**Background**

A maker of 1/24 scale rock crawlers needs a small brushless motor, of the size used on light drones, to drive the vehicle's transmission through a pinion. It carries no propeller. It runs from the vehicle's three-phase sensorless speed controller, which limits the current and does the braking. Drivers creep over rocks and then call for short bursts.

**Goals**

- 2,550 rpm per volt, on 7.4 to 11.1 V.
- 2 A lasting, and 5 A for up to 3 seconds.
- Smooth creeping: cogging torque of 1 mN m at most.
- 200 hours of running.
- Shaft end play of 0.2 mm at most.
- The owner can take the rotor off for cleaning with hand tools.
- 25 g at most, with leads.

**Constraints**

- Mount: a flat plate with four evenly spaced holes for M2 screws on a 12 mm circle, and a centre hole of 7 to 9 mm.
- Pinion: 2 mm bore with a set screw, 11 teeth of module 0.3, 20 degree pressure angle, 4 mm wide. Its middle runs 4.5 mm beyond the mounting face, on the plate's side.
- Room: 25 mm in diameter, except where the leads leave, and 18 mm high above the mounting face. Nothing may reach more than 7.5 mm beyond the face on the pinion side.
- Controller socket: three-way JST PH header, 2.0 mm pitch, up to 120 mm from the motor's side.
- A pull of 15 N on any one lead must not harm the motor.
- Outdoor use, wet and dusty, at -10 to 80 °C, with random vibration of 0.04 g²/Hz.
- 1,000 motors a year.

# The design

**What the crawler asks of the motor**

- Torque: 2,550 rpm/V means 9.55 / 2,550 = 3.74 mN m per ampere. That is 7.5 mN m at 2 A and 18.7 mN m at 5 A.
- Speed: 2,550 x 11.1 = 28,300 rpm without load.
- Side load: the pinion's pitch radius is 1.65 mm, so a burst gives 18.7 / 1.65 / cos 20° = 12 N, 4.5 mm below the mounting face.

**Torque inside 25 mm**

1. **The rotor runs outside the stator.** With the rotor inside, housing, back iron and slots take about 5.5 mm a side. At the full 25 mm that leaves a 14 mm rotor. Torque goes with the gap diameter squared, so it gives (14/16)² = 0.77 of what a 16 mm stator gives inside a 22.2 mm bell. The outer rotor also presses its magnets into their ring instead of throwing them off.

2. **Nine teeth, twelve magnets.** Twelve teeth with fourteen poles cog less by nature, but need three more coils and two more magnets. They also raise the iron's frequency from 2,830 to 3,300 Hz. I keep nine and twelve, and hold the cogging down with the magnets' shape: 3.2 mm wide between parallel flanks, corners of R 0.3. I estimate 0.5 mN m.

3. **Delta, 17 turns a tooth.** I estimate 12.8 µWb through a tooth. Six pole pairs x 51 turns x 12.8 µWb x 0.955 = 3.74 mV s/rad, which is the speed constant asked for. Star needs ten turns, where one turn shifts the speed by a tenth; here it shifts it by 6%. Delta needs no star point: its three joints are where the leads go on anyway. Wire of 0.25 mm gives about 0.25 ohm between leads, so 1 W of copper loss at 2 A.

4. **Iron and gap.** The stack is 30 sheets of 0.2 mm electrical steel, thin because of the 2,830 Hz. Teeth 1.25 mm wide carry 12.8 / (1.25 x 6.0) = 1.7 T. The N48SH magnets are 1.5 mm thick and leave a gap of 0.28 mm.

**Twelve magnets in pitch, and air over the coils**

5. **A steel ring with an aluminium cap.** A bell turned whole from steel has no joint, but its top lies above the magnets, where steel adds mass and no flux. The S235 ring has a 1.3 mm wall. The 6061-T6 cap is pressed in 0.016 to 0.05 mm tight and bonded. Cooling from 20 to -10 °C costs 11e-6 x 19.6 x 30 = 0.006 mm, so the joint stays tight.

6. **Fingers set the pitch.** Twelve fingers under the cap's spigot form pockets 3.3 mm wide, with flat roofs that square the magnets, so each sits within 0.05 mm of its place. A loose jig could do this, but would have to come out past wet glue.

7. **Four spokes with open windows** let air reach the coils. The cross clears the coil tops by 1.1 mm.

**A pinion that hangs below the mount**

8. **Two MR63ZZ ball bearings**, 8.9 mm apart between centres. The lower one carries 12 x (5.75 + 8.9) / 8.9 = 20 N, the upper one 8 N. A sintered bush of the same size would see 20 / (3 x 2.5) = 2.7 MPa at 4.4 m/s, or 12 MPa m/s, several times what such bushes bear. The balls and rings are of stainless steel: plain bearing steel is rated at about 200 N, but rusts in the wet. With about 170 N, the stainless bearing lasts (170/20)³ = 610 million turns. That is about 360 hours at full speed and burst load together.

9. **Shaft of hardened 420 stainless**, 3 mm in the bearings and 2 mm at the pinion, with a flat for the set screw. The weakest section is the 2.3 mm clip groove: 12 N x 4.2 mm gives 42 MPa in bending. Its sharp corners can raise that fourfold, to 170 MPa; hardened 420 bears some 600 MPa in reversed bending.

10. **The rotor is held by a clip, not by a press fit.** Journals pressed into the bearings would need a puller. These are 2.99 mm and slide out by hand once the E-clip is off. A brass washer, picked from 0.2 to 0.5 mm in steps of 0.05, sets the gap above the clip. Washer and clip stand 0.95 mm proud, inside the mount's centre hole. A counterbore would hide them but bar the clip's way in from the side.

**Leads that never tug on thin wire**

11. **Base of 7075-T6**, turned and milled: a tube for stator and bearings, four tapped lugs, and a saddle for the leads between two of them. Elsewhere the flange is open between its lugs.

12. **Potted joints.** Glue on the leads alone grips silicone poorly and could let a pull reach the 0.25 mm tails. Each solder joint has a 1.4 mm bead whose shoulder bears on epoxy cast to the saddle. 15 N on 0.75 mm² is 20 MPa. The resin encloses 4 mm of each lead's insulation and ends 1.9 mm outside the bell, so the leads bend only where they are stranded. The outer sleeve passes 0.6 mm under the turning ring.

13. **Harness.** Three 22 AWG silicone leads, 150 mm between stripped ends, run to a JST PHR-3 housing with crimped contacts.

**Making, at 1,000 a year**

- Base: turned from bar, flange milled on a holding stub, mounting face and threads cut, lower bearing seat bored last from its open end; anodised.
- Cap: turned with spigot and shaft bore in one chucking, so that they run true; then pockets, windows and ledges milled; anodised.
- Ring: turned from tube, black electro-coat, masked at the cap's seat.
- Shaft: turned, flat milled, hardened, ground. Clip groove and the collar's lower face are cut in one chucking, because they set the end play.
- Laminations: stamped, 30,000 a year.
- Windings: enamelled wire wound straight on the coated teeth.
- Bought: magnets, bearings, washer, clip, leads, sleeves, plug, contacts, resins.

**Assembly and service**

1. Bond the sheets and coat slots and ends with epoxy powder.
2. Wind three phases, solder the leads on, sleeve the joints.
3. Bond both bearings into the base by their outer rings.
4. Glue the stator on the tube; its flat sets the angle.
5. Pot the joints on the saddle and shrink the outer sleeve on the resin's nose.
6. Press cap into ring and shaft into cap up to its collar. Glue in the magnets, alternate poles first, and balance with putty.
7. Lower the rotor into the bearings, gauge the gap, then fit washer and clip.
8. Crimp and latch the contacts.

For cleaning, unscrew the motor from its plate, take off pinion, clip and washer, and lift the bell.

**Check against the brief**

- Speed constant: 2,550 rpm/V by calculation; the tooth flux is an estimate, to be tested.
- 2 A lasting: equals the contacts' rating, but they may reach only 85 °C with their own heat, so it isn't shown at 80 °C; the larger plug named below must cover it. Winding temperature at 80 °C to be tested.
- 5 A for 3 s: missed at the plug, whose contacts are rated 2 A. Before release, plug and header must both become a type rated for 5 A at 80 °C, and the buyer must agree to give up the PH socket for this larger one. The model still has the 2 A plug. At 80 °C the coils take 7.7 W into 1.4 g of copper, about 14 K a second, or 46 K a burst while it turns. Held still, one phase takes two thirds of the heat and warms by about 100 K, to the enamel's 180 °C; a second burst, or a coil already warm from 2 A, goes past it. The controller must therefore fall back to 2 A after 3 s, and sooner when the motor is held still, which the buyer has yet to agree. The rest that it must keep before the next burst is to be tested.
- Cogging: 0.5 mN m estimated, to be tested.
- 200 hours: met for bearing fatigue, about 360 h. Shields are the only seals and the bell is open, so life in wet and grit is to be tested. The stator's pole faces are bare steel and need a thin lacquer against rust, which isn't in the model yet.
- End play: the washer gap is at most 0.1 mm; the bearings' own play adds to it, to be tested.
- Rotor off with hand tools: met. The price is inner rings driven only by friction on a slip fit, and the motor must leave its mount. The pinion's pull stands still while the shaft turns, so these rings can creep and wear the journals: before release, journals must be matched to their bores and the wear tested over 200 hours.
- Mass: met, about 21 g against 25 g: ring 6.2, stack 3.5, magnets 2.5, leads 2.3, coils 1.4, cap 1.4, base 1.3, shaft 1.1, the rest 1.3.
- Room: met, 22.2 mm diameter, 16 mm high, 6.5 mm on the pinion side.
- Mount: met, four M2 threads on a 12 mm circle. The 6 mm clip clears a 7 mm hole by 0.5 mm a side. Screws may enter only 2 to 3.3 mm; the nearest wire over a hole is 3.9 mm in, and a screw that reaches it cuts the enamel.
- Pinion: met. The 2 mm seat runs from 2 to 6.5 mm beyond the face, and the pinion takes up 2.5 to 6.5 mm.
- Socket: met by the PHR-3 housing drawn here, but not by a plug for 5 A. The leads' 1.7 mm insulation is too thick for these contacts, which take 1.5 mm: leads or contacts must change, and the crimp is to be tested.
- Lead reach of 120 mm: met, about 145 mm of lead lies outside the bell.
- 15 N lead pull, vibration and temperature range: to be tested.

design.py (build123d, millimetres) builds the pieces and their assembly, and ends with product, the parts list, where each made piece names the folder of its shop programs. Its other words: bodies: what moves as one, the first standing still; joins: how the copies of a body hold; joints: a tree, each at 0 in the pose drawn; cables: drawn only; order: each copy with the way it comes from, and how far; show: about six seconds of the product at work; stands: false if it is held, hung or bolted down; mounted: what a wall, door or bench holds; part_of: the larger machine; in_place: wound, tied or threaded where it sits; yearly: how many are made in a year; spec: the ratings, loads, sizes and flows of such a product; drives: what moves each axis; tolerances: datums, sizes and fits that matter, by piece.

FILE: design.py
"""Valkyrie 2550 Kv brushless outrunner, nine teeth and twelve magnets, with its harness.

The motor's pieces are drawn about the shaft: z = 0 is the mounting face, +z points to the bell, and the leads leave along +x.
"""

from math import asin, cos, degrees, hypot, radians, sin, tan

from build123d import *


# Motor
BELL_D = 22.2
LENGTH = 16.0
GLUE = 0.02  # bond line
LEAD_IN = 0.3

# Stator
TEETH = 9
TOOTH_PITCH = 360 / TEETH
FIRST_TOOTH = 25  # degrees from the lead exit
STATOR_D = 16.0
STATOR_BORE = 7.5
STATOR_FLAT = 3.6  # from the axis, under the first tooth; clocks the stack on its tube
ROOT_D = 8.9
TOOTH_W = 1.25
SHOE_T = 0.7
SLOT_OPENING = 1.3
SLOT_R = 0.3
SHEET_T = 0.2
SHEETS = 30
STACK_Z = 5.6
STACK_TOP = STACK_Z + SHEETS * SHEET_T
COAT_T = 0.2  # in the slots
COAT_END = 0.3  # on the end faces
COAT_R = 0.25
COAT_MASK_D = 8.1  # the coating mandrel keeps this circle bare

# Winding: 17 turns a tooth, three teeth a phase, in delta; 0.25 ohm from lead to lead.
# 6 pole pairs x 51 turns x 12.8 microweber x 0.955 = 3.74 mV s/rad, which is 2550 rpm/V and 3.74 mN m/A.
PHASES = 3
WIRE_D = 0.25
WIRE_PITCH = 0.31  # grade 2 enamel makes the wire 0.3 overall
LAYERS = (range(0, 8), range(6, 1, -1), range(3, 7))  # places of the turns along the tooth, layer by layer
FIRST_TURN = ROOT_D / 2 + COAT_T + 2 * GLUE  # from the axis
WIRE_R = 0.4  # sharp bends of the links and tails
SWING_R, SWING_ANGLE = 3.0, 35  # their gentle bends, and the degrees up to which a bend is gentle
# Links and tails lie round the base's neck, inside the mounting screws: over the four holes nothing hangs lower than the coils' ends
NECK_WAY = 4.4  # from the axis
LINK_WAY = (20, 50, 80)  # corners of a link, in degrees from the tooth that it leaves
LINK_Z = 4.5  # level 0; each further level is one wire lower, and the links of A, B and C take 0, 1 and 2
DROP_X, DROP_LEVEL = 5.5, 4  # the tails drop to their joints from here
# For the start and the end of each phase: its joint (-1, 0, 1 along y), its level, and its corners by radius and angle
TAILS = (
    ((0, 1, []), (1, 3, [(NECK_WAY, angle) for angle in range(-55, 21, 25)])),
    ((1, 3, [(NECK_WAY, 30)]), (-1, 1, [(6.6, -34)])),
    ((-1, 4, [(NECK_WAY, angle) for angle in range(65, -11, -25)]), (0, 1, [])),
)

# Flux ring and magnets
RING_BORE = 19.6
SPIGOT_D = RING_BORE + 0.05  # h6 in H7: the cap is 0.016 to 0.05 tight
RING_Z = 3.8  # the turning rim clears the sleeve by 0.6
SEAM_Z = 13.2
RING_EDGE = 0.15
POLES = 12
MAGNET_T = 1.5
MAGNET_W = 3.2  # between parallel flanks; with their rounded corners this width keeps the cogging near 0.5 mN m
MAGNET_CORNER = 0.3
MAGNET_R = 0.15
FIRST_MAGNET = 20  # degrees from a spoke

# Bell cap
SPOKES = 4
CROWN_D = 14.9  # the flat of the cross
SPOKE_SLOPE = 18
SPOKE_END_EDGE = 0.3
SPOKE_HALF = 1.0  # half width where the flanks would meet the axis
SPOKE_FLARE = 5
SPOKE_EDGE = 0.1
WINDOW_HUB_D = 8.2
WINDOW_R = 1.5
LEDGE_Z = 14.0
LEDGE_EDGE = 0.2
LEDGE_BEVEL = 30  # degrees off the wall
RIM_BORE = 17.4
LEDGE_CHAMFERS = ((BELL_D / 2, 1, 60), (RIM_BORE / 2, -1, 50))  # edge, side, and the degrees that it runs, short of the spokes
ROOF_Z = 14.4  # underside of the cross
HUB_D = 5.5
HUB_BEVEL = 30  # degrees off the wall: leads the shaft in
FINGER_L = 1.5  # twelve fingers under the spigot set the magnets' pitch
FINGER_Z = STACK_TOP - FINGER_L
FINGER_D = RING_BORE - 0.1  # they lead the spigot into the ring
FINGER_EDGE = 0.2
POCKET_W = MAGNET_W + 0.1  # between two fingers
PUTTY = (1.2, 2.4, 1.0)  # radial, across and high, under one spoke
PUTTY_R = 7.9

# Bearings MR63ZZ, washer and clip
SHAFT_D = 3.0
BEARING_D = 6.0
BEARING_W = 2.5
INNER_RING_D = 3.8
OUTER_RING_BORE = 5.2
BEARING_EDGE = 0.1
SHIELD_SINK = 0.15
SHIELD_GAP = 0.05
WASHER_BORE = 3.05
WASHER_D = 4.2
WASHER_T = 0.3  # picked from 0.2 to 0.5 in steps of 0.05 with the bell in place, to set the end play
END_PLAY = 0.05
CLIP_D = 6.0  # DIN 6799 size 2.3
CLIP_T = 0.6
CLIP_MOUTH = 1.94
CLIP_RELIEF = 115  # degrees from the mouth to the two notches between its lugs
GROOVE_D = 2.3
GROOVE_W = 0.65
CLIP_Z = -END_PLAY - WASHER_T - CLIP_T

# Shaft
HEAD_D = SHAFT_D + 0.01  # h5 in H6: at most 0.01 tight in the hub, with retaining compound
COLLAR_D = INNER_RING_D  # the hub is pressed down to the collar, and the collar stands on the upper inner ring
COLLAR_T = 0.6
RELIEF_D, RELIEF_W = 2.8, 0.5  # run-outs for the grinding wheel on both sides of the collar
JOURNAL_D = SHAFT_D - 0.01  # slides through the MR63 bores, so that the bell goes on and off by hand
PINION_D = 2.0  # h6 seat for pinions of 2 mm bore
SHAFT_OUT = 6.5
STEP_Z = -2.0  # leaves the 1 mm behind the groove that DIN 6799 asks
STEP_R = 0.2
PINION_FLAT = 0.8  # from the axis
FLAT_LENGTH = 4.0
SHAFT_EDGE = 0.2

# Base
FLANGE_T = 2.5
FLANGE_HUB_D = 10.0
# The motor mount has four holes on a 12 mm circle, and a centre hole of 7 to 9 mm for the washer and the clip, which stand 0.95 proud of the face
BOLT_CIRCLE = 12.0  # four M2; the screws reach 2 to 3.3 in, with thread lock, and the nearest wire is 3.9 in
BOLT_D = 2.0
BOLT_SINK = 0.15
LEGS = 4
FIRST_LEG = 45
LUG_W = 4.0
LEG_W = 1.6
LEG_REACH = 10.2
WEB_R = 1.2
NECK_D = 8.0
TUBE_D = STATOR_BORE - 2 * GLUE
TUBE_TOP = 11.4
HUB_Z = TUBE_TOP + COLLAR_T
TUBE_BORE = 5.3
SEAT_D = BEARING_D  # JS6 seats of the MR63 bearings: 0.004 tight to 0.012 loose, with retaining compound
SEAT_EDGE = 0.15
SADDLE_L = 10.4
SADDLE_W = 6.0
SADDLE_R = 0.8
SADDLE_T = 0.8

# Harness
WAYS = (-1, 0, 1)
LEAD_D = 1.7  # 22 AWG in silicone, rated 200 C
JOINT_PITCH = 2.05
SOLDER_D = 1.0
SOLDER_X = (6.4, 9.0)  # the lead's insulation begins at the second
BEAD_D, BEAD_X = 1.4, 7.4  # the bead at a joint's tip, and its shoulder, which bears on the resin
TAIL_X = 8.4  # the tails end inside the solder
JOINT_SLEEVE_X = (7.8, 10.3)
JOINT_SLEEVE_T = 0.15
POTTING_X = (6.1, 13.0)  # the resin stands over the joints from the first, and its nose ends in the outer sleeve
POTTING_HEEL = (3.2, 3.74)  # from this x on the neck to the beads' shoulders it covers the tails, up to this height
SLEEVE_T = 0.2
SLEEVE_X = (SADDLE_L, 16.2, 16.9, 18.2)  # inner end, both edges of its step, mouth
STEP_PITCH, MOUTH_PITCH = 1.85, 1.75
JOINT_D = LEAD_D + 2 * JOINT_SLEEVE_T
LEAD_Z = SADDLE_T + SLEEVE_T + JOINT_D / 2

# Plug JST PHR-3 with its socket contacts; x from the back, z from the underside
PLUG_PITCH = 2.0
PLUG_L = 6.85
PLUG_W = 7.8
PLUG_H = 4.5
PLUG_BODY_W = 6.6
PLUG_TOP = 4.0
PLUG_FLANGE = 0.8
PLUG_PAD = (0.25, 0.7, 3.0)  # two pads on the flanges' backs: how far they stand out, from and to which height
PLUG_RIB_W = 1.0
PLUG_RAMP = 1.0  # the rib rises over this length
PLUG_WAIST = (4.2, 0.6)  # the underside is set back to this x, by this much
PLUG_BUMP = (5.2, 0.4)  # x and radius of the two friction bumps
PLUG_WALL = 0.45
PLUG_R = 0.25
CAVITY_W = 1.74
CAVITY_Z = (1.0, 3.5)
PIN_Z = 2.3
PIN_HOLE = 0.7
LANCE = (1.0, 0.35, 0.15)  # width, barb and slit
CONTACT_X = (0.5, 1.6, 4.1, 6.35)  # back, wire crimp, box, nose
CONTACT_T = 0.15
CRIMP_Z = 2.55

LEAN = 44
ROTOR_TURN = 10
PLUG_AT = (36.8, -17.6, 0)
PLUG_HEADING = 50
LOOPS = (
    [(-24.8, -1.7, 6.3), (-30.7, -6.1, 2.6), (-32.9, -20.8, 1.0), (-32.2, -39.4, 1.0), (-20.7, -50.2, 1.0), (-8.3, -54.4, 1.2), (2.0, -51.8, 1.9), (12.3, -44.3, 2.8), (22.9, -32.4, 3.3), (30.7, -22.0, 3.1)],
    [(-26.0, -5.7, 6.6), (-32.3, -17.0, 5.9), (-34.5, -29.7, 5.2), (-33.5, -43.9, 4.2), (-21.4, -54.6, 3.3), (-10.5, -57.4, 3.3), (0.7, -55.7, 3.2), (12.8, -46.7, 2.7), (23.4, -35.4, 2.6), (30.3, -26.8, 2.5)],
    [(-25.9, -6.3, 4.5), (-32.4, -17.4, 3.4), (-34.8, -29.8, 2.7), (-33.4, -42.3, 1.8), (-21.6, -52.4, 0.9), (-8.7, -56.2, 0.9), (4.9, -53.5, 0.9), (15.3, -46.7, 1.2), (26.0, -35.9, 2.0), (32.2, -27.6, 2.5)],
)

ON_FLOOR = (Align.CENTER, Align.CENTER, Align.MIN)


def polar(r, angle, z=0.0):
    return Vector(r * cos(radians(angle)), r * sin(radians(angle)), z)


BOLTS = [polar(BOLT_CIRCLE / 2, FIRST_LEG + k * 360 / LEGS) for k in range(LEGS)]
MAGNET_ANGLES = [FIRST_MAGNET + k * 360 / POLES for k in range(POLES)]


def crown_z(r):
    """Height of the cap's top at the radius r."""
    return LENGTH - max(r - CROWN_D / 2, 0) * tan(radians(SPOKE_SLOPE))


def on_crown(edge):
    middle = edge @ 0.5
    return abs(middle.Z - crown_z(hypot(middle.X, middle.Y))) < 0.001


def sharp_corners(wire):
    edges = wire.order_edges()
    kinks = [a @ 1 for a, b in zip(edges, edges[1:] + edges[:1]) if (a % 1).get_angle(b % 0) > 1]
    return [v for v in wire.vertices() if any((Vector(v) - p).length < 0.001 for p in kinks)]


def window_outline():
    """The wedge between the spokes along +x and +y."""
    flare = tan(radians(SPOKE_FLARE))
    apex, far = SPOKE_HALF / (1 - flare), BELL_D
    with BuildSketch(mode=Mode.PRIVATE) as window:
        Polygon((apex, apex), (far, SPOKE_HALF + far * flare), (SPOKE_HALF + far * flare, far), align=None)
        Circle(WINDOW_HUB_D / 2, mode=Mode.SUBTRACT)
        fillet(window.vertices().sort_by_distance((0, 0, 0))[:2], WINDOW_R)
    return window.sketch


def ledge_chamfer_root(radius, side, arc):
    """Radius, height and first angle of the root of a ledge's chamfer, which lies just off the wall; side is 1 outside and -1 inside."""
    off = LEDGE_EDGE / 4
    return radius + side * off, LEDGE_Z - (LEDGE_EDGE + off) / tan(radians(LEDGE_BEVEL)), 180 / SPOKES - arc / 2


def ledge_chamfer(radius, side, arc):
    """What the chamfer along one edge of a ledge takes away. Its ends run out as cones."""
    tip_r, tip_z, first = ledge_chamfer_root(radius, side, arc)
    wide = 2 * LEDGE_EDGE
    high = wide / tan(radians(LEDGE_BEVEL))
    with BuildPart(mode=Mode.PRIVATE) as groove:
        with BuildSketch(Plane.XZ.rotated((0, 0, first))):
            Polygon((tip_r, tip_z), (tip_r + wide, tip_z + high), (tip_r - wide, tip_z + high), align=None)
        revolve(axis=Axis.Z, revolution_arc=arc)
        for angle, way in ((first, -1), (first + arc, 1)):
            with BuildSketch(Plane.XZ.rotated((0, 0, angle))):
                Polygon((tip_r, tip_z), (tip_r + wide, tip_z + high), (tip_r, tip_z + high), align=None)
            revolve(axis=Axis(polar(tip_r, angle), (0, 0, way)), revolution_arc=180)
    return groove.part


def make_bell_cap():
    r, spigot, finger, pocket = BELL_D / 2, SPIGOT_D / 2, FINGER_D / 2, POCKET_W / 2
    with BuildPart() as cap:
        with BuildSketch(Plane.XZ):
            Polygon((SHAFT_D / 2, HUB_Z + LEAD_IN), (SHAFT_D / 2 + LEAD_IN * tan(radians(HUB_BEVEL)), HUB_Z), (HUB_D / 2, HUB_Z), (HUB_D / 2, ROOF_Z), (RIM_BORE / 2, ROOF_Z), (RIM_BORE / 2, FINGER_Z),
                    (finger - LEAD_IN / 2, FINGER_Z), (finger, FINGER_Z + LEAD_IN), (finger, STACK_TOP), (spigot, STACK_TOP + LEAD_IN), (spigot, SEAM_Z), (r, SEAM_Z),
                    (r, crown_z(r - SPOKE_END_EDGE) - SPOKE_END_EDGE), (r - SPOKE_END_EDGE, crown_z(r - SPOKE_END_EDGE)), (CROWN_D / 2, LENGTH),
                    (SHAFT_D / 2 + SPOKE_EDGE, LENGTH), (SHAFT_D / 2, LENGTH - SPOKE_EDGE), align=None)
        revolve(axis=Axis.Z)
        # The four wedges go down to the ledges, and open the windows where they pass the roof
        with BuildSketch(Plane.XY.offset(LEDGE_Z)):
            with PolarLocations(0, SPOKES):
                add(window_outline())
        extrude(amount=LENGTH, mode=Mode.SUBTRACT)
        chamfer(cap.edges(Select.NEW).filter_by(on_crown), SPOKE_EDGE)
        with PolarLocations(0, SPOKES):
            add([ledge_chamfer(*edge) for edge in LEDGE_CHAMFERS], mode=Mode.SUBTRACT)
        # A pocket with a flared mouth for each magnet; the fingers stay between them
        with BuildSketch(*[Plane(polar(CROWN_D / 2, angle), x_dir=polar(1, angle + 90), z_dir=polar(1, angle)) for angle in MAGNET_ANGLES]):
            Polygon((0, FINGER_Z), (pocket + FINGER_EDGE, FINGER_Z), (pocket, FINGER_Z + FINGER_EDGE), (pocket, STACK_TOP), (0, STACK_TOP), align=None)
            mirror(about=Plane.YZ)
        extrude(amount=r - CROWN_D / 2, mode=Mode.SUBTRACT)
    return cap.part


def make_flux_ring():
    with BuildPart() as ring:
        with BuildSketch(Plane.XY.offset(RING_Z)):
            Circle(BELL_D / 2)
            Circle(RING_BORE / 2, mode=Mode.SUBTRACT)
        extrude(amount=SEAM_Z - RING_Z)
        chamfer(ring.edges().filter_by(GeomType.CIRCLE).group_by(SortBy.RADIUS)[0], LEAD_IN)
        chamfer(ring.edges().filter_by(GeomType.CIRCLE).group_by(SortBy.RADIUS)[-1], RING_EDGE)
    return ring.part


def make_magnet():
    with BuildPart() as magnet:
        with BuildSketch(Plane.XY.offset(STACK_Z)) as section:
            Circle(RING_BORE / 2 - GLUE)
            Circle(RING_BORE / 2 - GLUE - MAGNET_T, mode=Mode.SUBTRACT)
            Rectangle(RING_BORE, MAGNET_W, align=(Align.MIN, Align.CENTER), mode=Mode.INTERSECT)
            fillet(sharp_corners(section.wire()), MAGNET_CORNER)
        extrude(amount=STACK_TOP - STACK_Z)
        fillet(magnet.edges().filter_by(Plane.XY), MAGNET_R)
    return magnet.part


def make_balancing_putty():
    deep, wide, high = PUTTY
    with BuildPart() as putty:
        with BuildSketch(Plane.XY.offset(ROOF_Z)):
            with Locations((PUTTY_R, 0)):
                SlotOverall(wide, deep, rotation=90)
        extrude(amount=-high)
        fillet(putty.edges().group_by(Axis.Z)[0], deep / 3)
    return putty.part


def make_shaft():
    head, collar, relief, journal, seat = HEAD_D / 2, COLLAR_D / 2, RELIEF_D / 2, JOURNAL_D / 2, PINION_D / 2
    with BuildPart() as shaft:
        with BuildSketch(Plane.XZ) as profile:
            Polygon((0, -SHAFT_OUT), (seat - SHAFT_EDGE, -SHAFT_OUT), (seat, SHAFT_EDGE - SHAFT_OUT), (seat, STEP_Z), (journal - SHAFT_EDGE, STEP_Z), (journal, STEP_Z + LEAD_IN),
                    (journal, CLIP_Z), (GROOVE_D / 2, CLIP_Z), (GROOVE_D / 2, CLIP_Z + GROOVE_W), (journal, CLIP_Z + GROOVE_W),
                    (journal, TUBE_TOP - RELIEF_W), (relief, TUBE_TOP - RELIEF_W), (relief, TUBE_TOP), (collar, TUBE_TOP), (collar, HUB_Z), (relief, HUB_Z), (relief, HUB_Z + RELIEF_W),
                    (head, HUB_Z + RELIEF_W), (head, LENGTH - SHAFT_EDGE), (head - SHAFT_EDGE, LENGTH), (0, LENGTH), align=None)
            fillet(profile.vertices().sort_by_distance((seat, STEP_Z, 0))[0], STEP_R)
        revolve(axis=Axis.Z)
        with Locations((0, -PINION_FLAT, -SHAFT_OUT)):
            Box(PINION_D, PINION_D, FLAT_LENGTH, align=(Align.CENTER, Align.MAX, Align.MIN), mode=Mode.SUBTRACT)
    return shaft.part


def flange_outline(saddle=False):
    """Hub and four lugs with their legs; with the saddle for the leads, if asked."""
    with BuildSketch(mode=Mode.PRIVATE) as flange:
        Circle(FLANGE_HUB_D / 2)
        for angle in (FIRST_LEG, -FIRST_LEG):
            SlotCenterToCenter(BOLT_CIRCLE, LUG_W, rotation=angle)
            SlotOverall(2 * LEG_REACH, LEG_W, rotation=angle)
        if saddle:
            RectangleRounded(SADDLE_L, SADDLE_W, SADDLE_R, align=(Align.MIN, Align.CENTER))
        fillet(sharp_corners(flange.wire()), WEB_R)
    return flange.sketch


def make_base():
    with BuildPart() as base:
        extrude(flange_outline(), amount=FLANGE_T, dir=(0, 0, 1))
        extrude(flange_outline(saddle=True), amount=SADDLE_T, dir=(0, 0, 1))
        with BuildSketch(Plane.XZ):
            neck, tube = NECK_D / 2, TUBE_D / 2
            Polygon((0, 0), (neck, 0), (neck, STACK_Z), (tube, STACK_Z), (tube, TUBE_TOP - LEAD_IN), (tube - SEAT_EDGE, TUBE_TOP), (0, TUBE_TOP), align=None)
        revolve(axis=Axis.Z)
        with BuildSketch(Plane.XZ):
            seat, bore = SEAT_D / 2, TUBE_BORE / 2
            Polygon((0, 0), (seat + SEAT_EDGE, 0), (seat, LEAD_IN), (seat, BEARING_W), (bore, BEARING_W), (bore, TUBE_TOP - BEARING_W), (seat, TUBE_TOP - BEARING_W),
                    (seat, TUBE_TOP - LEAD_IN), (seat + SEAT_EDGE, TUBE_TOP), (0, TUBE_TOP), align=None)
        revolve(axis=Axis.Z, mode=Mode.SUBTRACT)
        with Locations(Location(polar(STATOR_FLAT - GLUE, FIRST_TOOTH, STACK_Z), (0, 0, FIRST_TOOTH))):
            Box(TUBE_D, TUBE_D, TUBE_TOP, align=(Align.MIN, Align.CENTER, Align.MIN), mode=Mode.SUBTRACT)
        with Locations(*[Plane(at, z_dir=(0, 0, -1)) for at in BOLTS]):
            CounterSinkHole(BOLT_D / 2, BOLT_D / 2 + BOLT_SINK, FLANGE_T, counter_sink_angle=90)
    return base.part


def shoe_arc(grow=0.0):
    """Middle radius, thickness and half angle between the centres of a pole shoe's round ends."""
    thick = SHOE_T + grow
    middle = (STATOR_D - thick) / 2
    return middle, thick, TOOTH_PITCH / 2 - degrees(asin((SLOT_OPENING / 2 - grow + thick / 2) / middle))


def stator_outline(grow=0.0):
    """Yoke, teeth and pole shoes, with the slots' walls grown by the coat."""
    middle, thick, half = shoe_arc(grow)
    with BuildSketch(mode=Mode.PRIVATE) as outline:
        Circle(ROOT_D / 2 + grow)
        with BuildLine(mode=Mode.PRIVATE) as shoe:
            CenterArc((0, 0), middle, -half, 2 * half)
        with PolarLocations(0, TEETH):
            Rectangle(middle, TOOTH_W + 2 * grow, align=(Align.MIN, Align.CENTER))
            SlotArc(shoe.edge(), thick)
        fillet(sharp_corners(outline.wire()), SLOT_R - grow)
    return outline.sketch


def make_lamination():
    with BuildPart() as sheet:
        extrude(stator_outline(), amount=SHEET_T, dir=(0, 0, 1))
        with BuildSketch():
            Circle(STATOR_BORE / 2)
            split(bisect_by=Plane.YZ.offset(STATOR_FLAT), keep=Keep.BOTTOM)
        extrude(amount=SHEET_T, mode=Mode.SUBTRACT)
    return sheet.part


def make_stator_coat():
    """Epoxy on both end faces and in the slots; the bore and the pole faces stay bare."""
    high = STACK_TOP - STACK_Z
    with BuildPart() as coat:
        with BuildSketch(Plane.XY.offset(-COAT_END)):
            add(stator_outline(COAT_T))
            Circle(COAT_MASK_D / 2, mode=Mode.SUBTRACT)
        extrude(amount=high + 2 * COAT_END)
        fillet(coat.edges().filter_by(Plane.XY), COAT_R)
        with BuildSketch():
            Circle(STATOR_D)
            Circle((STATOR_D - SHOE_T) / 2 - GLUE, mode=Mode.SUBTRACT)
            add(stator_outline())
        extrude(amount=high, mode=Mode.SUBTRACT)
    return coat.part


def coil_bends(tooth):
    """The half circles over the ends of one tooth. The wire climbs on the -y side, steps out a layer on top, and moves on a place underneath."""
    side = TOOTH_W / 2 + COAT_T + (WIRE_D + GLUE) / 2
    turns = [(FIRST_TURN + place * WIRE_PITCH, side + layer * WIRE_PITCH) for layer, places in enumerate(LAYERS) for place in places]
    bends = []
    for (x, y), (next_x, next_y) in zip(turns, turns[1:] + turns[-1:]):
        bends += [Edge.make_tangent_arc((x, -y, STACK_TOP), (0, 0, 1), (x, next_y, STACK_TOP)), Edge.make_tangent_arc((x, next_y, STACK_Z), (0, 0, -1), (next_x, -next_y, STACK_Z))]
    return [bend.rotate(Axis.Z, FIRST_TOOTH + tooth * TOOTH_PITCH) for bend in bends[:-1]]


def corner_bends(points):
    """The arcs that round the corners of a line through points."""
    bends = []
    for before, corner, after in zip(points, points[1:], points[2:]):
        inward, outward = (corner - before).normalized(), (after - corner).normalized()
        angle = inward.get_angle(outward)
        back = (SWING_R if angle < SWING_ANGLE else WIRE_R) * tan(radians(angle) / 2)
        bends.append(Edge.make_tangent_arc(corner - inward * back, inward, corner + outward * back))
    return bends


def level_z(level):
    return LINK_Z - level * WIRE_PITCH


def under(foot, level):
    return Vector(foot.X, foot.Y, level_z(level))


def tail(foot, joint, level, way, side):
    """Corners from the foot of a coil to a solder joint; side is 1 for the wire on that joint's +y side and -1 for the other."""
    y = joint * JOINT_PITCH + side * WIRE_PITCH / 2
    return [foot, under(foot, level), *(polar(r, angle, level_z(level)) for r, angle in way), Vector(DROP_X, y, level_z(DROP_LEVEL)), Vector(DROP_X, y, LEAD_Z), Vector(TAIL_X, y, LEAD_Z)]


def link(tooth, a, b):
    """Corners from the last foot of a tooth's coil, in between the coils' ends and round the neck, to the first foot of the next."""
    level, angle = tooth % PHASES, FIRST_TOOTH + tooth * TOOTH_PITCH
    return [a, under(a, level), *(polar(NECK_WAY, angle + on, level_z(level)) for on in LINK_WAY), under(b, level), b]


def phase_tails(phase):
    """Corners of a phase's start and of its end, both in the way that the wire runs."""
    first, last = coil_bends(phase)[0] @ 0, coil_bends(phase + TEETH - PHASES)[-1] @ 1
    start, end = TAILS[phase]
    return tail(first, *start, 1)[::-1], tail(last, *end, -1)


def winding_way(phase):
    """One wire from joint to joint: its first point, its bends in order, and its last point."""
    teeth = range(phase, TEETH, PHASES)
    coils = [coil_bends(tooth) for tooth in teeth]
    start, end = phase_tails(phase)
    bends = corner_bends(start)
    for tooth, coil, following in zip(teeth, coils, coils[1:]):
        bends += coil + corner_bends(link(tooth, coil[-1] @ 1, following[0] @ 0))
    return start[0], bends + coils[-1] + corner_bends(end), end[-1]


def bent_wire(first, bends, last, d=WIRE_D):
    straights = [Edge.make_line(a, b) for a, b in zip([first] + [bend @ 1 for bend in bends], [bend @ 0 for bend in bends] + [last])]
    with BuildPart() as wire:
        with BuildSketch(Plane(first, z_dir=straights[0] % 0)):
            Circle(d / 2)
        sweep(path=Wire([edge for pair in zip(straights, bends) for edge in pair] + straights[-1:]), clean=False)
    return wire.part


def make_winding_a():
    return bent_wire(*winding_way(0))


def make_winding_b():
    return bent_wire(*winding_way(1))


def make_winding_c():
    return bent_wire(*winding_way(2))


def make_solder_joint():
    """Two tails and the stripped end of one lead, whose strands are drawn as part of the solder"""
    with BuildPart() as joint:
        with BuildSketch(Plane.YZ.offset(SOLDER_X[0])):
            Circle(SOLDER_D / 2)
        extrude(amount=SOLDER_X[1] - SOLDER_X[0])
        with BuildSketch(Plane.YZ.offset(SOLDER_X[0])):
            Circle(BEAD_D / 2)
        extrude(amount=BEAD_X - SOLDER_X[0])
        with BuildSketch(Plane.YZ.offset(SOLDER_X[0])):
            SlotCenterToCenter(WIRE_PITCH, WIRE_D + GLUE)
        extrude(amount=TAIL_X - SOLDER_X[0], mode=Mode.SUBTRACT)
    return joint.part


def joint_sleeve_line(wall):
    """Along the joint and up on to the lead's insulation, a wall further out."""
    (x0, x1), neck = JOINT_SLEEVE_X, SOLDER_X[1]
    return [(x0, SOLDER_D / 2 + wall), (neck - LEAD_D / 2, SOLDER_D / 2 + wall), (neck, LEAD_D / 2 + wall), (x1, LEAD_D / 2 + wall)]


def make_joint_sleeve():
    """Keeps its joint off the next and off the saddle until the resin has set, and leaves the bead bare for the resin to grip."""
    with BuildPart() as sleeve:
        with BuildSketch():
            Polygon(*joint_sleeve_line(0), *joint_sleeve_line(JOINT_SLEEVE_T)[::-1], align=None)
        revolve(axis=Axis.X)
    return sleeve.part


def make_outer_sleeve():
    """Wide on the resin's nose, then with a step down on to the leads."""
    wide, low = (JOINT_PITCH, JOINT_D), LEAD_D + 2 * GLUE
    with BuildPart() as sleeve:
        for wall, mode in ((SLEEVE_T, Mode.ADD), (0, Mode.SUBTRACT)):
            for x, (pitch, high) in zip(SLEEVE_X, (wide, wide, (STEP_PITCH, low), (MOUTH_PITCH, low))):
                with BuildSketch(Plane.YZ.offset(x)):
                    SlotCenterToCenter(2 * pitch, high + 2 * wall)
            loft(ruled=True, mode=mode)
    return sleeve.part


def make_lead_potting():
    """Strain relief, cast on the saddle round the whole of each joint and 4 mm of each lead's insulation.
    A pull goes from the beads through the resin into the base, and the leads bend only where they are stranded, outside the bell"""
    channels = [bent_wire(way[0], corner_bends(way), way[-1], WIRE_D + GLUE) for phase in range(PHASES) for way in phase_tails(phase)]
    with BuildPart() as sleeved:
        with BuildSketch():
            Polygon((JOINT_SLEEVE_X[0], 0), *joint_sleeve_line(JOINT_SLEEVE_T), (JOINT_SLEEVE_X[1], 0), align=None)
        revolve(axis=Axis.X)
    with BuildPart() as potting:
        with BuildSketch(Plane.XY.offset(SADDLE_T)):
            RectangleRounded(SADDLE_L, SADDLE_W, SADDLE_R, align=(Align.MIN, Align.CENTER))
            add(flange_outline(), mode=Mode.SUBTRACT)
        extrude(amount=FLANGE_T - SADDLE_T)
        with BuildSketch(Plane.XY.offset(FLANGE_T)):
            with Locations((POTTING_HEEL[0], 0)):
                RectangleRounded(BEAD_X - POTTING_HEEL[0], SADDLE_W, LEAD_IN, align=(Align.MIN, Align.CENTER))
            Circle(NECK_D / 2, mode=Mode.SUBTRACT)
        extrude(amount=POTTING_HEEL[1] - FLANGE_T)
        for x0, x1, high in ((POTTING_X[0], SLEEVE_X[0], JOINT_D + 2 * SLEEVE_T), (SLEEVE_X[0], POTTING_X[1], JOINT_D)):
            with BuildSketch(Plane.YZ.offset(x0)):
                with Locations((0, LEAD_Z)):
                    SlotCenterToCenter(2 * JOINT_PITCH, high)
            extrude(amount=x1 - x0)
        # Room for the joints, their sleeves, the leads and the tails
        for x0, x1, d in ((SOLDER_X[0], BEAD_X, BEAD_D), (*SOLDER_X, SOLDER_D), (SOLDER_X[1], POTTING_X[1], LEAD_D + 2 * GLUE)):
            with BuildSketch(Plane.YZ.offset(x0)):
                with Locations(*[(k * JOINT_PITCH, LEAD_Z) for k in WAYS]):
                    Circle(d / 2)
            extrude(amount=x1 - x0, mode=Mode.SUBTRACT)
        with Locations(*[(0, k * JOINT_PITCH, LEAD_Z) for k in WAYS]):
            add(sleeved.part, mode=Mode.SUBTRACT)
        add(channels, mode=Mode.SUBTRACT)
    return potting.part


def make_bearing_outer():
    with BuildPart() as ring:
        Cylinder(BEARING_D / 2, BEARING_W, align=ON_FLOOR)
        chamfer(ring.edges().filter_by(GeomType.CIRCLE), BEARING_EDGE)
        with Locations(Plane.XY.offset(BEARING_W), -Plane.XY):
            CounterBoreHole(INNER_RING_D / 2 + SHIELD_GAP, OUTER_RING_BORE / 2, SHIELD_SINK)
    return ring.part


def washer(bore, outside, thick):
    with BuildPart() as ring:
        Cylinder(outside / 2, thick, align=ON_FLOOR)
        Hole(bore / 2)
    return ring.part


def make_bearing_inner():
    return washer(SHAFT_D, INNER_RING_D, BEARING_W)


def make_thrust_washer():
    return washer(WASHER_BORE, WASHER_D, WASHER_T)


def make_e_clip():
    with BuildPart() as clip:
        with BuildSketch():
            Circle(CLIP_D / 2)
            Circle(GROOVE_D / 2, mode=Mode.SUBTRACT)
            Polygon((0, -CLIP_MOUTH / 2), (GROOVE_D / 2, -CLIP_MOUTH / 2), (CLIP_D / 2, -GROOVE_D / 2), (CLIP_D / 2, GROOVE_D / 2), (GROOVE_D / 2, CLIP_MOUTH / 2), (0, CLIP_MOUTH / 2), align=None, mode=Mode.SUBTRACT)
            with Locations(polar(GROOVE_D / 2, CLIP_RELIEF), polar(GROOVE_D / 2, -CLIP_RELIEF)):
                Circle(CLIP_T, mode=Mode.SUBTRACT)
        extrude(amount=CLIP_T)
    return clip.part


def make_plug_housing():
    ways = [(0, k * PLUG_PITCH) for k in WAYS]
    corner = (Align.MIN, Align.CENTER, Align.MIN)
    (floor, roof), (lance_w, barb, slit), catch = CAVITY_Z, LANCE, CONTACT_X[2] - GLUE
    with BuildPart() as plug:
        Box(PLUG_L, PLUG_BODY_W, PLUG_TOP, align=corner)
        with Locations((PLUG_FLANGE, 0)):
            Box(PLUG_WAIST[0] - PLUG_FLANGE, PLUG_W, PLUG_WAIST[1], align=corner, mode=Mode.SUBTRACT)
        Box(PLUG_FLANGE, PLUG_W, PLUG_TOP, align=corner)
        fillet(plug.edges().filter_by(Axis.Z).filter_by_position(Axis.X, PLUG_FLANGE / 2, 2 * PLUG_L), PLUG_R)
        # The back is set in round the flanges' two pads
        with BuildSketch(Plane.YZ):
            Rectangle(PLUG_W, PLUG_TOP, align=(Align.CENTER, Align.MIN))
            with Locations(*[(side * (PLUG_W + PLUG_BODY_W) / 4, PLUG_PAD[1]) for side in (-1, 1)]):
                Rectangle((PLUG_W - PLUG_BODY_W) / 2, PLUG_PAD[2] - PLUG_PAD[1], align=(Align.CENTER, Align.MIN), mode=Mode.SUBTRACT)
        extrude(amount=PLUG_PAD[0], mode=Mode.SUBTRACT)
        # Polarising rib and friction bumps
        with BuildSketch(Plane.YZ.offset(PLUG_FLANGE)):
            with Locations((0, PLUG_H)):
                RectangleRounded(PLUG_RIB_W, PLUG_RIB_W, PLUG_R, align=(Align.CENTER, Align.MAX))
        extrude(amount=PLUG_L - PLUG_FLANGE)
        with BuildSketch(Plane.XZ):
            Polygon((PLUG_FLANGE, PLUG_TOP), (PLUG_FLANGE + PLUG_RAMP, PLUG_H), (PLUG_FLANGE, PLUG_H), align=None)
        extrude(amount=PLUG_RIB_W, both=True, mode=Mode.SUBTRACT)
        with Locations(*[(PLUG_BUMP[0], side * (PLUG_BODY_W / 2 - PLUG_WALL), PLUG_TOP) for side in (-1, 1)]):
            Cone(PLUG_BUMP[1], PLUG_BUMP[1] / 3, PLUG_BUMP[1], align=ON_FLOOR)
        # Cavities, pin holes, and a lance in each floor
        with Locations((0, 0, floor)), Locations(*ways):
            Box(PLUG_L - PLUG_WALL, CAVITY_W, roof - floor, align=corner, mode=Mode.SUBTRACT)
        with Locations((0, 0, PIN_Z - PIN_HOLE / 2)), Locations(*ways):
            Box(PLUG_L, PIN_HOLE, PIN_HOLE, align=corner, mode=Mode.SUBTRACT)
        with Locations((PLUG_FLANGE, 0, PLUG_WAIST[1])), Locations(*ways):
            Box(catch + slit - PLUG_FLANGE, lance_w + 2 * slit, floor - PLUG_WAIST[1], align=corner, mode=Mode.SUBTRACT)
        for _, y in ways:
            with BuildSketch(Plane.XZ.offset(-y)):
                Polygon((PLUG_FLANGE, PLUG_WAIST[1]), (catch, PLUG_WAIST[1]), (catch, floor + barb), (catch - 4 * barb, floor), (PLUG_FLANGE, floor), align=None)
            extrude(amount=lance_w / 2, both=True)
    return plug.part


def make_socket_contact():
    """Insulation crimp, wire crimp and the box that takes the header's pin, on one spine."""
    back, crimp, box, nose = CONTACT_X
    floor, roof = CAVITY_Z[0] + GLUE, CAVITY_Z[1] - GLUE
    with BuildPart() as contact:
        for x0, x1, wide, low in ((back, crimp, LEAD_D, 2 * CRIMP_Z - roof), (crimp, box, SOLDER_D, CRIMP_Z - SOLDER_D / 2), (box, nose, LEAD_D, floor)):
            with BuildSketch(Plane.YZ.offset(x0)):
                with Locations((0, roof)):
                    RectangleRounded(wide, roof - low, 2 * CONTACT_T, align=(Align.CENTER, Align.MAX))
            extrude(amount=x1 - x0)
        with Locations((nose, 0, PIN_Z)):
            Box(nose - box - CONTACT_T, PIN_HOLE - CONTACT_T, LEAD_D, align=(Align.MAX, Align.CENTER, Align.CENTER), mode=Mode.SUBTRACT)
    return contact.part


MOTOR = Pos(0, 0, SHAFT_OUT * cos(radians(LEAN)) + (PINION_D / 2 - SHAFT_EDGE) * sin(radians(LEAN))) * Rot(LEAN, 0, 0)
FIXED = MOTOR * Rot(0, 0, 180)
STACK = FIXED * Pos(0, 0, STACK_Z) * Rot(0, 0, FIRST_TOOTH)
ROTOR = MOTOR * Rot(0, 0, ROTOR_TURN)
PLUG = Pos(PLUG_AT) * Rot(0, 0, PLUG_HEADING)
BEARING_Z = (0, TUBE_TOP - BEARING_W)


def place(frame, *point):
    return list((frame * Pos(*point)).position)


def direction(frame, *way):
    return list((frame * Pos(*way)).position - frame.position)


def lead(k):
    """From its solder joint through the sleeve and the loop to its contact."""
    out, into = direction(FIXED, 1, 0, 0), direction(PLUG, 1, 0, 0)
    first = [place(FIXED, x, WAYS[k] * pitch, LEAD_Z) for x, pitch in ((SOLDER_X[1], JOINT_PITCH), (POTTING_X[1], JOINT_PITCH), (SLEEVE_X[-1], MOUTH_PITCH))]
    last = [place(PLUG, x, -WAYS[k] * PLUG_PITCH, CRIMP_Z) for x in (-CONTACT_X[0], CONTACT_X[0])]
    loop = [Vector(p) for p in (first[-1], *LOOPS[k], last[0])]
    middle = [["stator", list(p), list(((p - a).normalized() + (b - p).normalized()).normalized())] for a, p, b in zip(loop, loop[1:], loop[2:])]
    return {"d": LEAD_D, "finish": "black rubber", "through": [["stator", p, out] for p in first] + middle + [["stator", p, into] for p in last]}


def copies(name, count):
    return [f"{name}-{k + 1}" for k in range(count)]

if __name__ == "__main__":
    lamination, magnet, outer, inner = make_lamination(), make_magnet(), make_bearing_outer(), make_bearing_inner()
    solder, joint_sleeve, contact = make_solder_joint(), make_joint_sleeve(), make_socket_contact()
    assembly = Compound(children=[
        FIXED * make_base(),  # Base-1
        *[FIXED * Pos(0, 0, z) * outer for z in BEARING_Z],  # Bearing outer ring
        *[ROTOR * Pos(0, 0, z) * inner for z in BEARING_Z],  # Bearing inner ring
        *[STACK * Pos(0, 0, k * SHEET_T) * lamination for k in range(SHEETS)],  # Stator lamination
        STACK * make_stator_coat(),  # Stator coat-1
        FIXED * make_winding_a(),  # Winding A-1
        FIXED * make_winding_b(),  # Winding B-1
        FIXED * make_winding_c(),  # Winding C-1
        *[FIXED * Pos(0, k * JOINT_PITCH, LEAD_Z) * solder for k in WAYS],  # Solder joint
        *[FIXED * Pos(0, k * JOINT_PITCH, LEAD_Z) * joint_sleeve for k in WAYS],  # Joint sleeve
        FIXED * Pos(0, 0, LEAD_Z) * make_outer_sleeve(),  # Outer sleeve-1
        FIXED * make_lead_potting(),  # Lead potting-1
        ROTOR * make_bell_cap(),  # Bell cap-1
        ROTOR * make_flux_ring(),  # Flux ring-1
        *[ROTOR * Rot(0, 0, angle) * magnet for angle in MAGNET_ANGLES],  # Magnet
        ROTOR * make_balancing_putty(),  # Balancing putty-1
        ROTOR * make_shaft(),  # Shaft-1
        ROTOR * Pos(0, 0, CLIP_Z + CLIP_T) * make_thrust_washer(),  # Thrust washer-1
        ROTOR * Pos(0, 0, CLIP_Z) * make_e_clip(),  # E-clip-1
        PLUG * make_plug_housing(),  # Plug housing-1
        *[PLUG * Pos(0, -k * PLUG_PITCH, 0) * contact for k in WAYS],  # Socket contact
    ])

KV = 2550  # rpm a volt
VOLTS = 11.1  # an estimate: three lithium cells
AMPS, PEAK_AMPS = 2, 5  # estimates: the plug's rating, and what the coils bear for a few seconds
TORQUE_CONSTANT = 0.00374  # N m an ampere
UP, DOWN, OUT = direction(FIXED, 0, 0, 1), direction(FIXED, 0, 0, -1), direction(FIXED, 1, 0, 0)
SHEET_COPIES, MAGNETS, WINDINGS = copies("Stator lamination", SHEETS), copies("Magnet", POLES), ["Winding A-1", "Winding B-1", "Winding C-1"]
BEARING = "ball bearing MR63ZZ 3 x 6 x 2.5, stainless steel"
# The wire is enamelled, class 180; it is drawn as its bare copper
ENAMELLED = {"material": "copper", "finish": "copper", "flexible": True}

product = {
    "name": "Valkyrie 2550 Kv brushless outrunner motor",
    "yearly": 1000,
    "pieces": {
        "Base": {"folder": "base", "material": "aluminium 7075-T6", "finish": "black anodised",
                 "threads": [{"male": False, "d": BOLT_D, "pitch": 0.4, "from": [p.X, p.Y, 0], "to": [p.X, p.Y, FLANGE_T]} for p in BOLTS]},
        "Bell cap": {"folder": "bell_cap", "material": "aluminium 6061-T6", "finish": "black anodised"},  # this alloy bears the hub's lasting stress in the wet
        "Flux ring": {"folder": "flux_ring", "material": "mild steel S235", "finish": "black paint"},  # an electro-coat
        "Shaft": {"folder": "shaft", "material": "stainless steel 420", "finish": "stainless steel"},
        "Stator lamination": {"folder": "stator_lamination", "material": "electrical steel M270-35A", "finish": "steel"},
        "Winding A": {"folder": "winding_a", **ENAMELLED},
        "Winding B": {"folder": "winding_b", **ENAMELLED},
        "Winding C": {"folder": "winding_c", **ENAMELLED},
        # Only the powder is bought: the maker coats the stack with it
        "Stator coat": {"bought": "green insulating epoxy resin powder, fused on", "material": "epoxy resin", "finish": "#4f9e6a plastic", "grams": 0.2},
        "Magnet": {"bought": "arc magnet NdFeB N48SH 6 x 3.2 x 1.5, black nickel, poles alternating", "material": "NdFeB", "finish": "blackened steel", "grams": 0.21},
        "Balancing putty": {"bought": "epoxy resin balancing putty", "material": "epoxy resin", "finish": "dark blue plastic", "grams": 0.005},
        "Bearing outer ring": {"bought": BEARING, "material": "stainless steel 440C", "finish": "stainless steel", "grams": 0.2},
        "Bearing inner ring": {"bought": BEARING, "material": "stainless steel 440C", "finish": "stainless steel", "grams": 0.08},
        "Thrust washer": {"bought": "brass thrust washer 3 x 4.2 x 0.3", "material": "brass C260", "finish": "brass", "grams": 0.02},
        "E-clip": {"bought": "DIN6799 2.3"},
        "Solder joint": {"bought": "solder Sn99Cu1", "material": "tin", "finish": "tin", "grams": 0.02},
        "Joint sleeve": {"bought": "thin-wall heat-shrink tube 2/1 x 2.5", "material": "polyolefin", "finish": "black rubber", "grams": 0.002},
        "Outer sleeve": {"bought": "thin-wall heat-shrink tube 6/3 x 8", "material": "polyolefin", "finish": "#2b2d3a rubber", "grams": 0.03},
        "Lead potting": {"bought": "black epoxy resin potting compound", "material": "epoxy resin", "finish": "black plastic", "grams": 0.09},
        "Plug housing": {"bought": "plug housing JST PHR-3, 2.0 mm pitch", "material": "PA6", "finish": "white plastic", "grams": 0.12},
        "Socket contact": {"bought": "crimp socket terminal JST SPH-001T-P0.5L, 2 A", "material": "phosphor bronze", "finish": "tin", "grams": 0.03},
    },
    "bodies": {
        "stator": ["Base-1"],
        # The inner rings are a slip fit on the journal: friction turns them with it, and their balls hold them along it
        "rotor": ["Bell cap-1", "Flux ring-1", *MAGNETS, "Balancing putty-1", "Shaft-1", "Thrust washer-1", "E-clip-1", *copies("Bearing inner ring", 2)],
    },
    "joins": [
        *[[ring, "Base-1", "glue"] for ring in copies("Bearing outer ring", 2)],  # retaining compound in a transition fit, against a shoulder
        *[[upper, lower, "glue"] for lower, upper in zip(SHEET_COPIES, SHEET_COPIES[1:])],  # bonding varnish
        *[[sheet, "Base-1", "glue"] for sheet in SHEET_COPIES[:-2]],
        *[["Stator coat-1", sheet, "glue"] for sheet in (SHEET_COPIES[0], SHEET_COPIES[-1])],  # fused to every sheet
        *[[wire, "Stator coat-1", "glue"] for wire in WINDINGS],  # varnished
        *[[wire, f"Solder joint-{joint + 2}", "solder"] for wire, tails in zip(WINDINGS, TAILS) for joint, _, _ in tails],
        *[[sleeve, joint, "crimp"] for sleeve, joint in zip(copies("Joint sleeve", PHASES), copies("Solder joint", PHASES))],  # shrunk on by heat
        *[["Lead potting-1", held, "glue"] for held in ("Base-1", *WINDINGS, *copies("Solder joint", PHASES))],
        ["Lead potting-1", "Outer sleeve-1", "glue"],  # shrunk and glued on the resin's nose
        ["Bell cap-1", "Flux ring-1", "press"],  # pressed and bonded
        ["Shaft-1", "Bell cap-1", "press"],  # pressed up to its collar by a hollow punch, with retaining compound
        *[[magnet, "Flux ring-1", "glue"] for magnet in MAGNETS],
        ["Balancing putty-1", "Bell cap-1", "glue"],
        ["E-clip-1", "Shaft-1", "snap"],
        *[[contact, "Plug housing-1", "snap"] for contact in copies("Socket contact", PHASES)],
    ],
    "joints": [{"name": "spin", "type": "hinge", "on": "stator", "moves": "rotor", "at": place(FIXED, 0, 0, TUBE_TOP / 2), "axis": UP}],
    "drives": [{"joint": "spin", "by": ["Stator lamination-15", "Flux ring-1"], "rated": TORQUE_CONSTANT * AMPS, "peak": TORQUE_CONSTANT * PEAK_AMPS, "speed": KV * VOLTS * 6, "brake": False}],
    # Supply: one three-phase rail from the vehicle's sensorless speed controller, 7.4 to 11.1 V, 2 A lasting and 5 A in bursts.
    # Lead 1: contact 1 to joint 1, the end of winding B and the start of C.
    # Lead 2: contact 2 to joint 2, the end of C and the start of A.
    # Lead 3: contact 3 to joint 3, the end of A and the start of B.
    # The motor has no brake, encoder or board: the controller senses, limits and stops it through these leads.
    # these run 150 between their stripped ends
    "cables": [lead(k) for k in range(PHASES)],
    "order": [
        {"put": ["Base-1"]},
        {"put": ["Bearing outer ring-1", "Bearing inner ring-1"], "from": DOWN, "travel": 6},
        {"put": ["Bearing outer ring-2", "Bearing inner ring-2"], "from": UP, "travel": 6},
        {"group": "wound stator", "steps": [
            {"put": SHEET_COPIES[:1]},
            *[{"put": [sheet], "from": UP, "travel": 5} for sheet in SHEET_COPIES[1:]],
            {"put": ["Stator coat-1"], "in_place": "poured"},  # sprayed as powder and fused
            *[{"put": [wire], "in_place": "wound"} for wire in WINDINGS],
            {"put": copies("Solder joint", PHASES), "from": OUT, "travel": 5},  # the tinned leads come in here and are soldered in place
            # The sleeves slide along the leads at their full size and are then shrunk; they are drawn shrunk
            *[{"put": [sleeve], "from": OUT, "travel": 8} for sleeve in copies("Joint sleeve", PHASES)]]},
        {"put": ["@wound stator"], "from": UP, "travel": 15},
        {"put": ["Lead potting-1"], "in_place": "poured"},  # into a split silicone mould round the saddle and the leads
        {"put": ["Outer sleeve-1"], "from": OUT, "travel": 12},
        {"group": "bell", "steps": [
            {"put": ["Flux ring-1"]},
            {"put": ["Bell cap-1"], "from": UP, "travel": 6},
            {"put": ["Shaft-1"], "from": DOWN, "travel": 20},
            {"put": MAGNETS[::2], "from": DOWN, "travel": 12},  # north inward, into every second pocket
            {"put": MAGNETS[1::2], "from": DOWN, "travel": 12},  # south inward
            {"put": ["Balancing putty-1"], "in_place": "poured"}]},
        {"put": ["@bell"], "from": UP, "travel": 25},
        {"put": ["Thrust washer-1"], "from": DOWN, "travel": 10},
        {"put": ["E-clip-1"], "from": direction(ROTOR, -1, 0, 0), "travel": 15},
        {"group": "plug", "steps": [
            {"put": ["Plug housing-1"]},
            *[{"put": [contact], "from": direction(PLUG, -1, 0, 0), "travel": 10} for contact in copies("Socket contact", PHASES)]]},
        {"put": ["@plug"], "from": direction(PLUG, 1, 0, 0), "travel": 10},  # the contacts are crimped on the leads before they are latched
    ],
    "show": [{"move": {"spin": 90}, "seconds": 1.5}, {"move": {"spin": 1080}, "seconds": 2.5, "steady": True}, {"move": {"spin": 0}, "seconds": 2.5}],
    "tolerances": {
        "Base": {"general": "ISO 2768-fH", "datums": [[0, FLANGE_HUB_D / 2 - 1, 0], [SEAT_D / 2, 0, BEARING_W / 2]],
                 "features": [*[{"at": [SEAT_D / 2, 0, z + BEARING_W / 2], "size": "JS6", "position": 0.02, "ra": 0.8} for z in BEARING_Z],
                              *[{"at": [(SEAT_D + TUBE_BORE) / 4, 0, z], "place": 0.03} for z in (BEARING_W, BEARING_Z[1])],
                              {"at": [-TUBE_D / 2, 0, STACK_Z + 2], "size": "h7", "position": 0.02}]},
        "Shaft": {"general": "ISO 2768-fH", "datums": [[(COLLAR_D + SHAFT_D) / 4, 0, TUBE_TOP], [JOURNAL_D / 2, 0, STACK_Z]],
                  "features": [{"at": [JOURNAL_D / 2, 0, STACK_Z], "size": "js5", "ra": 0.4}, {"at": [HEAD_D / 2, 0, ROOF_Z], "size": "h5", "position": 0.01},
                               {"at": [(GROOVE_D + JOURNAL_D) / 4, 0, CLIP_Z], "place": 0.03},
                               {"at": [0, PINION_D / 2, STEP_Z - 2], "size": "h6", "position": 0.01, "ra": 0.4}]},
        "Bell cap": {"general": "ISO 2768-fH", "datums": [[HUB_D / 2 - 0.5, 0, HUB_Z], [SHAFT_D / 2, 0, SEAM_Z]],
                     "features": [{"at": [SHAFT_D / 2, 0, SEAM_Z], "size": "H6"}, {"at": [SPIGOT_D / 2, 0, SEAM_Z - 0.5], "size": "h6", "position": 0.02}]},
        "Flux ring": {"general": "ISO 2768-fH", "datums": [[(RING_BORE + BELL_D) / 4, 0, SEAM_Z], [RING_BORE / 2, 0, STACK_Z]],
                      "features": [{"at": [RING_BORE / 2, 0, STACK_Z], "size": "H7"}]},
        "Stator lamination": {"general": "ISO 2768-fH", "datums": [[-(ROOT_D + STATOR_BORE) / 4, 0, 0], [-STATOR_BORE / 2, 0, SHEET_T / 2]],
                              "features": [{"at": [-STATOR_BORE / 2, 0, SHEET_T / 2], "size": [0, 0.07]}]},
    },
    "stands": False,
    "mounted": ["Base-1"],
    "part_of": "transmission of a 1/24 scale crawler",
    "spec": {"grams": 20, "volts": VOLTS, "watts": VOLTS * AMPS, "rpm": KV * VOLTS, "use": "vehicle, outdoor", "celsius": [-10, 80], "g2_per_hz": 0.04,
             "mates": [["Base-1", "PCD 12"]],
             "loads": [{"on": "Shaft-1", "newtons": 12, "way": OUT, "at": place(FIXED, 0, 0, FLAT_LENGTH / 2 - SHAFT_OUT)}]},
}
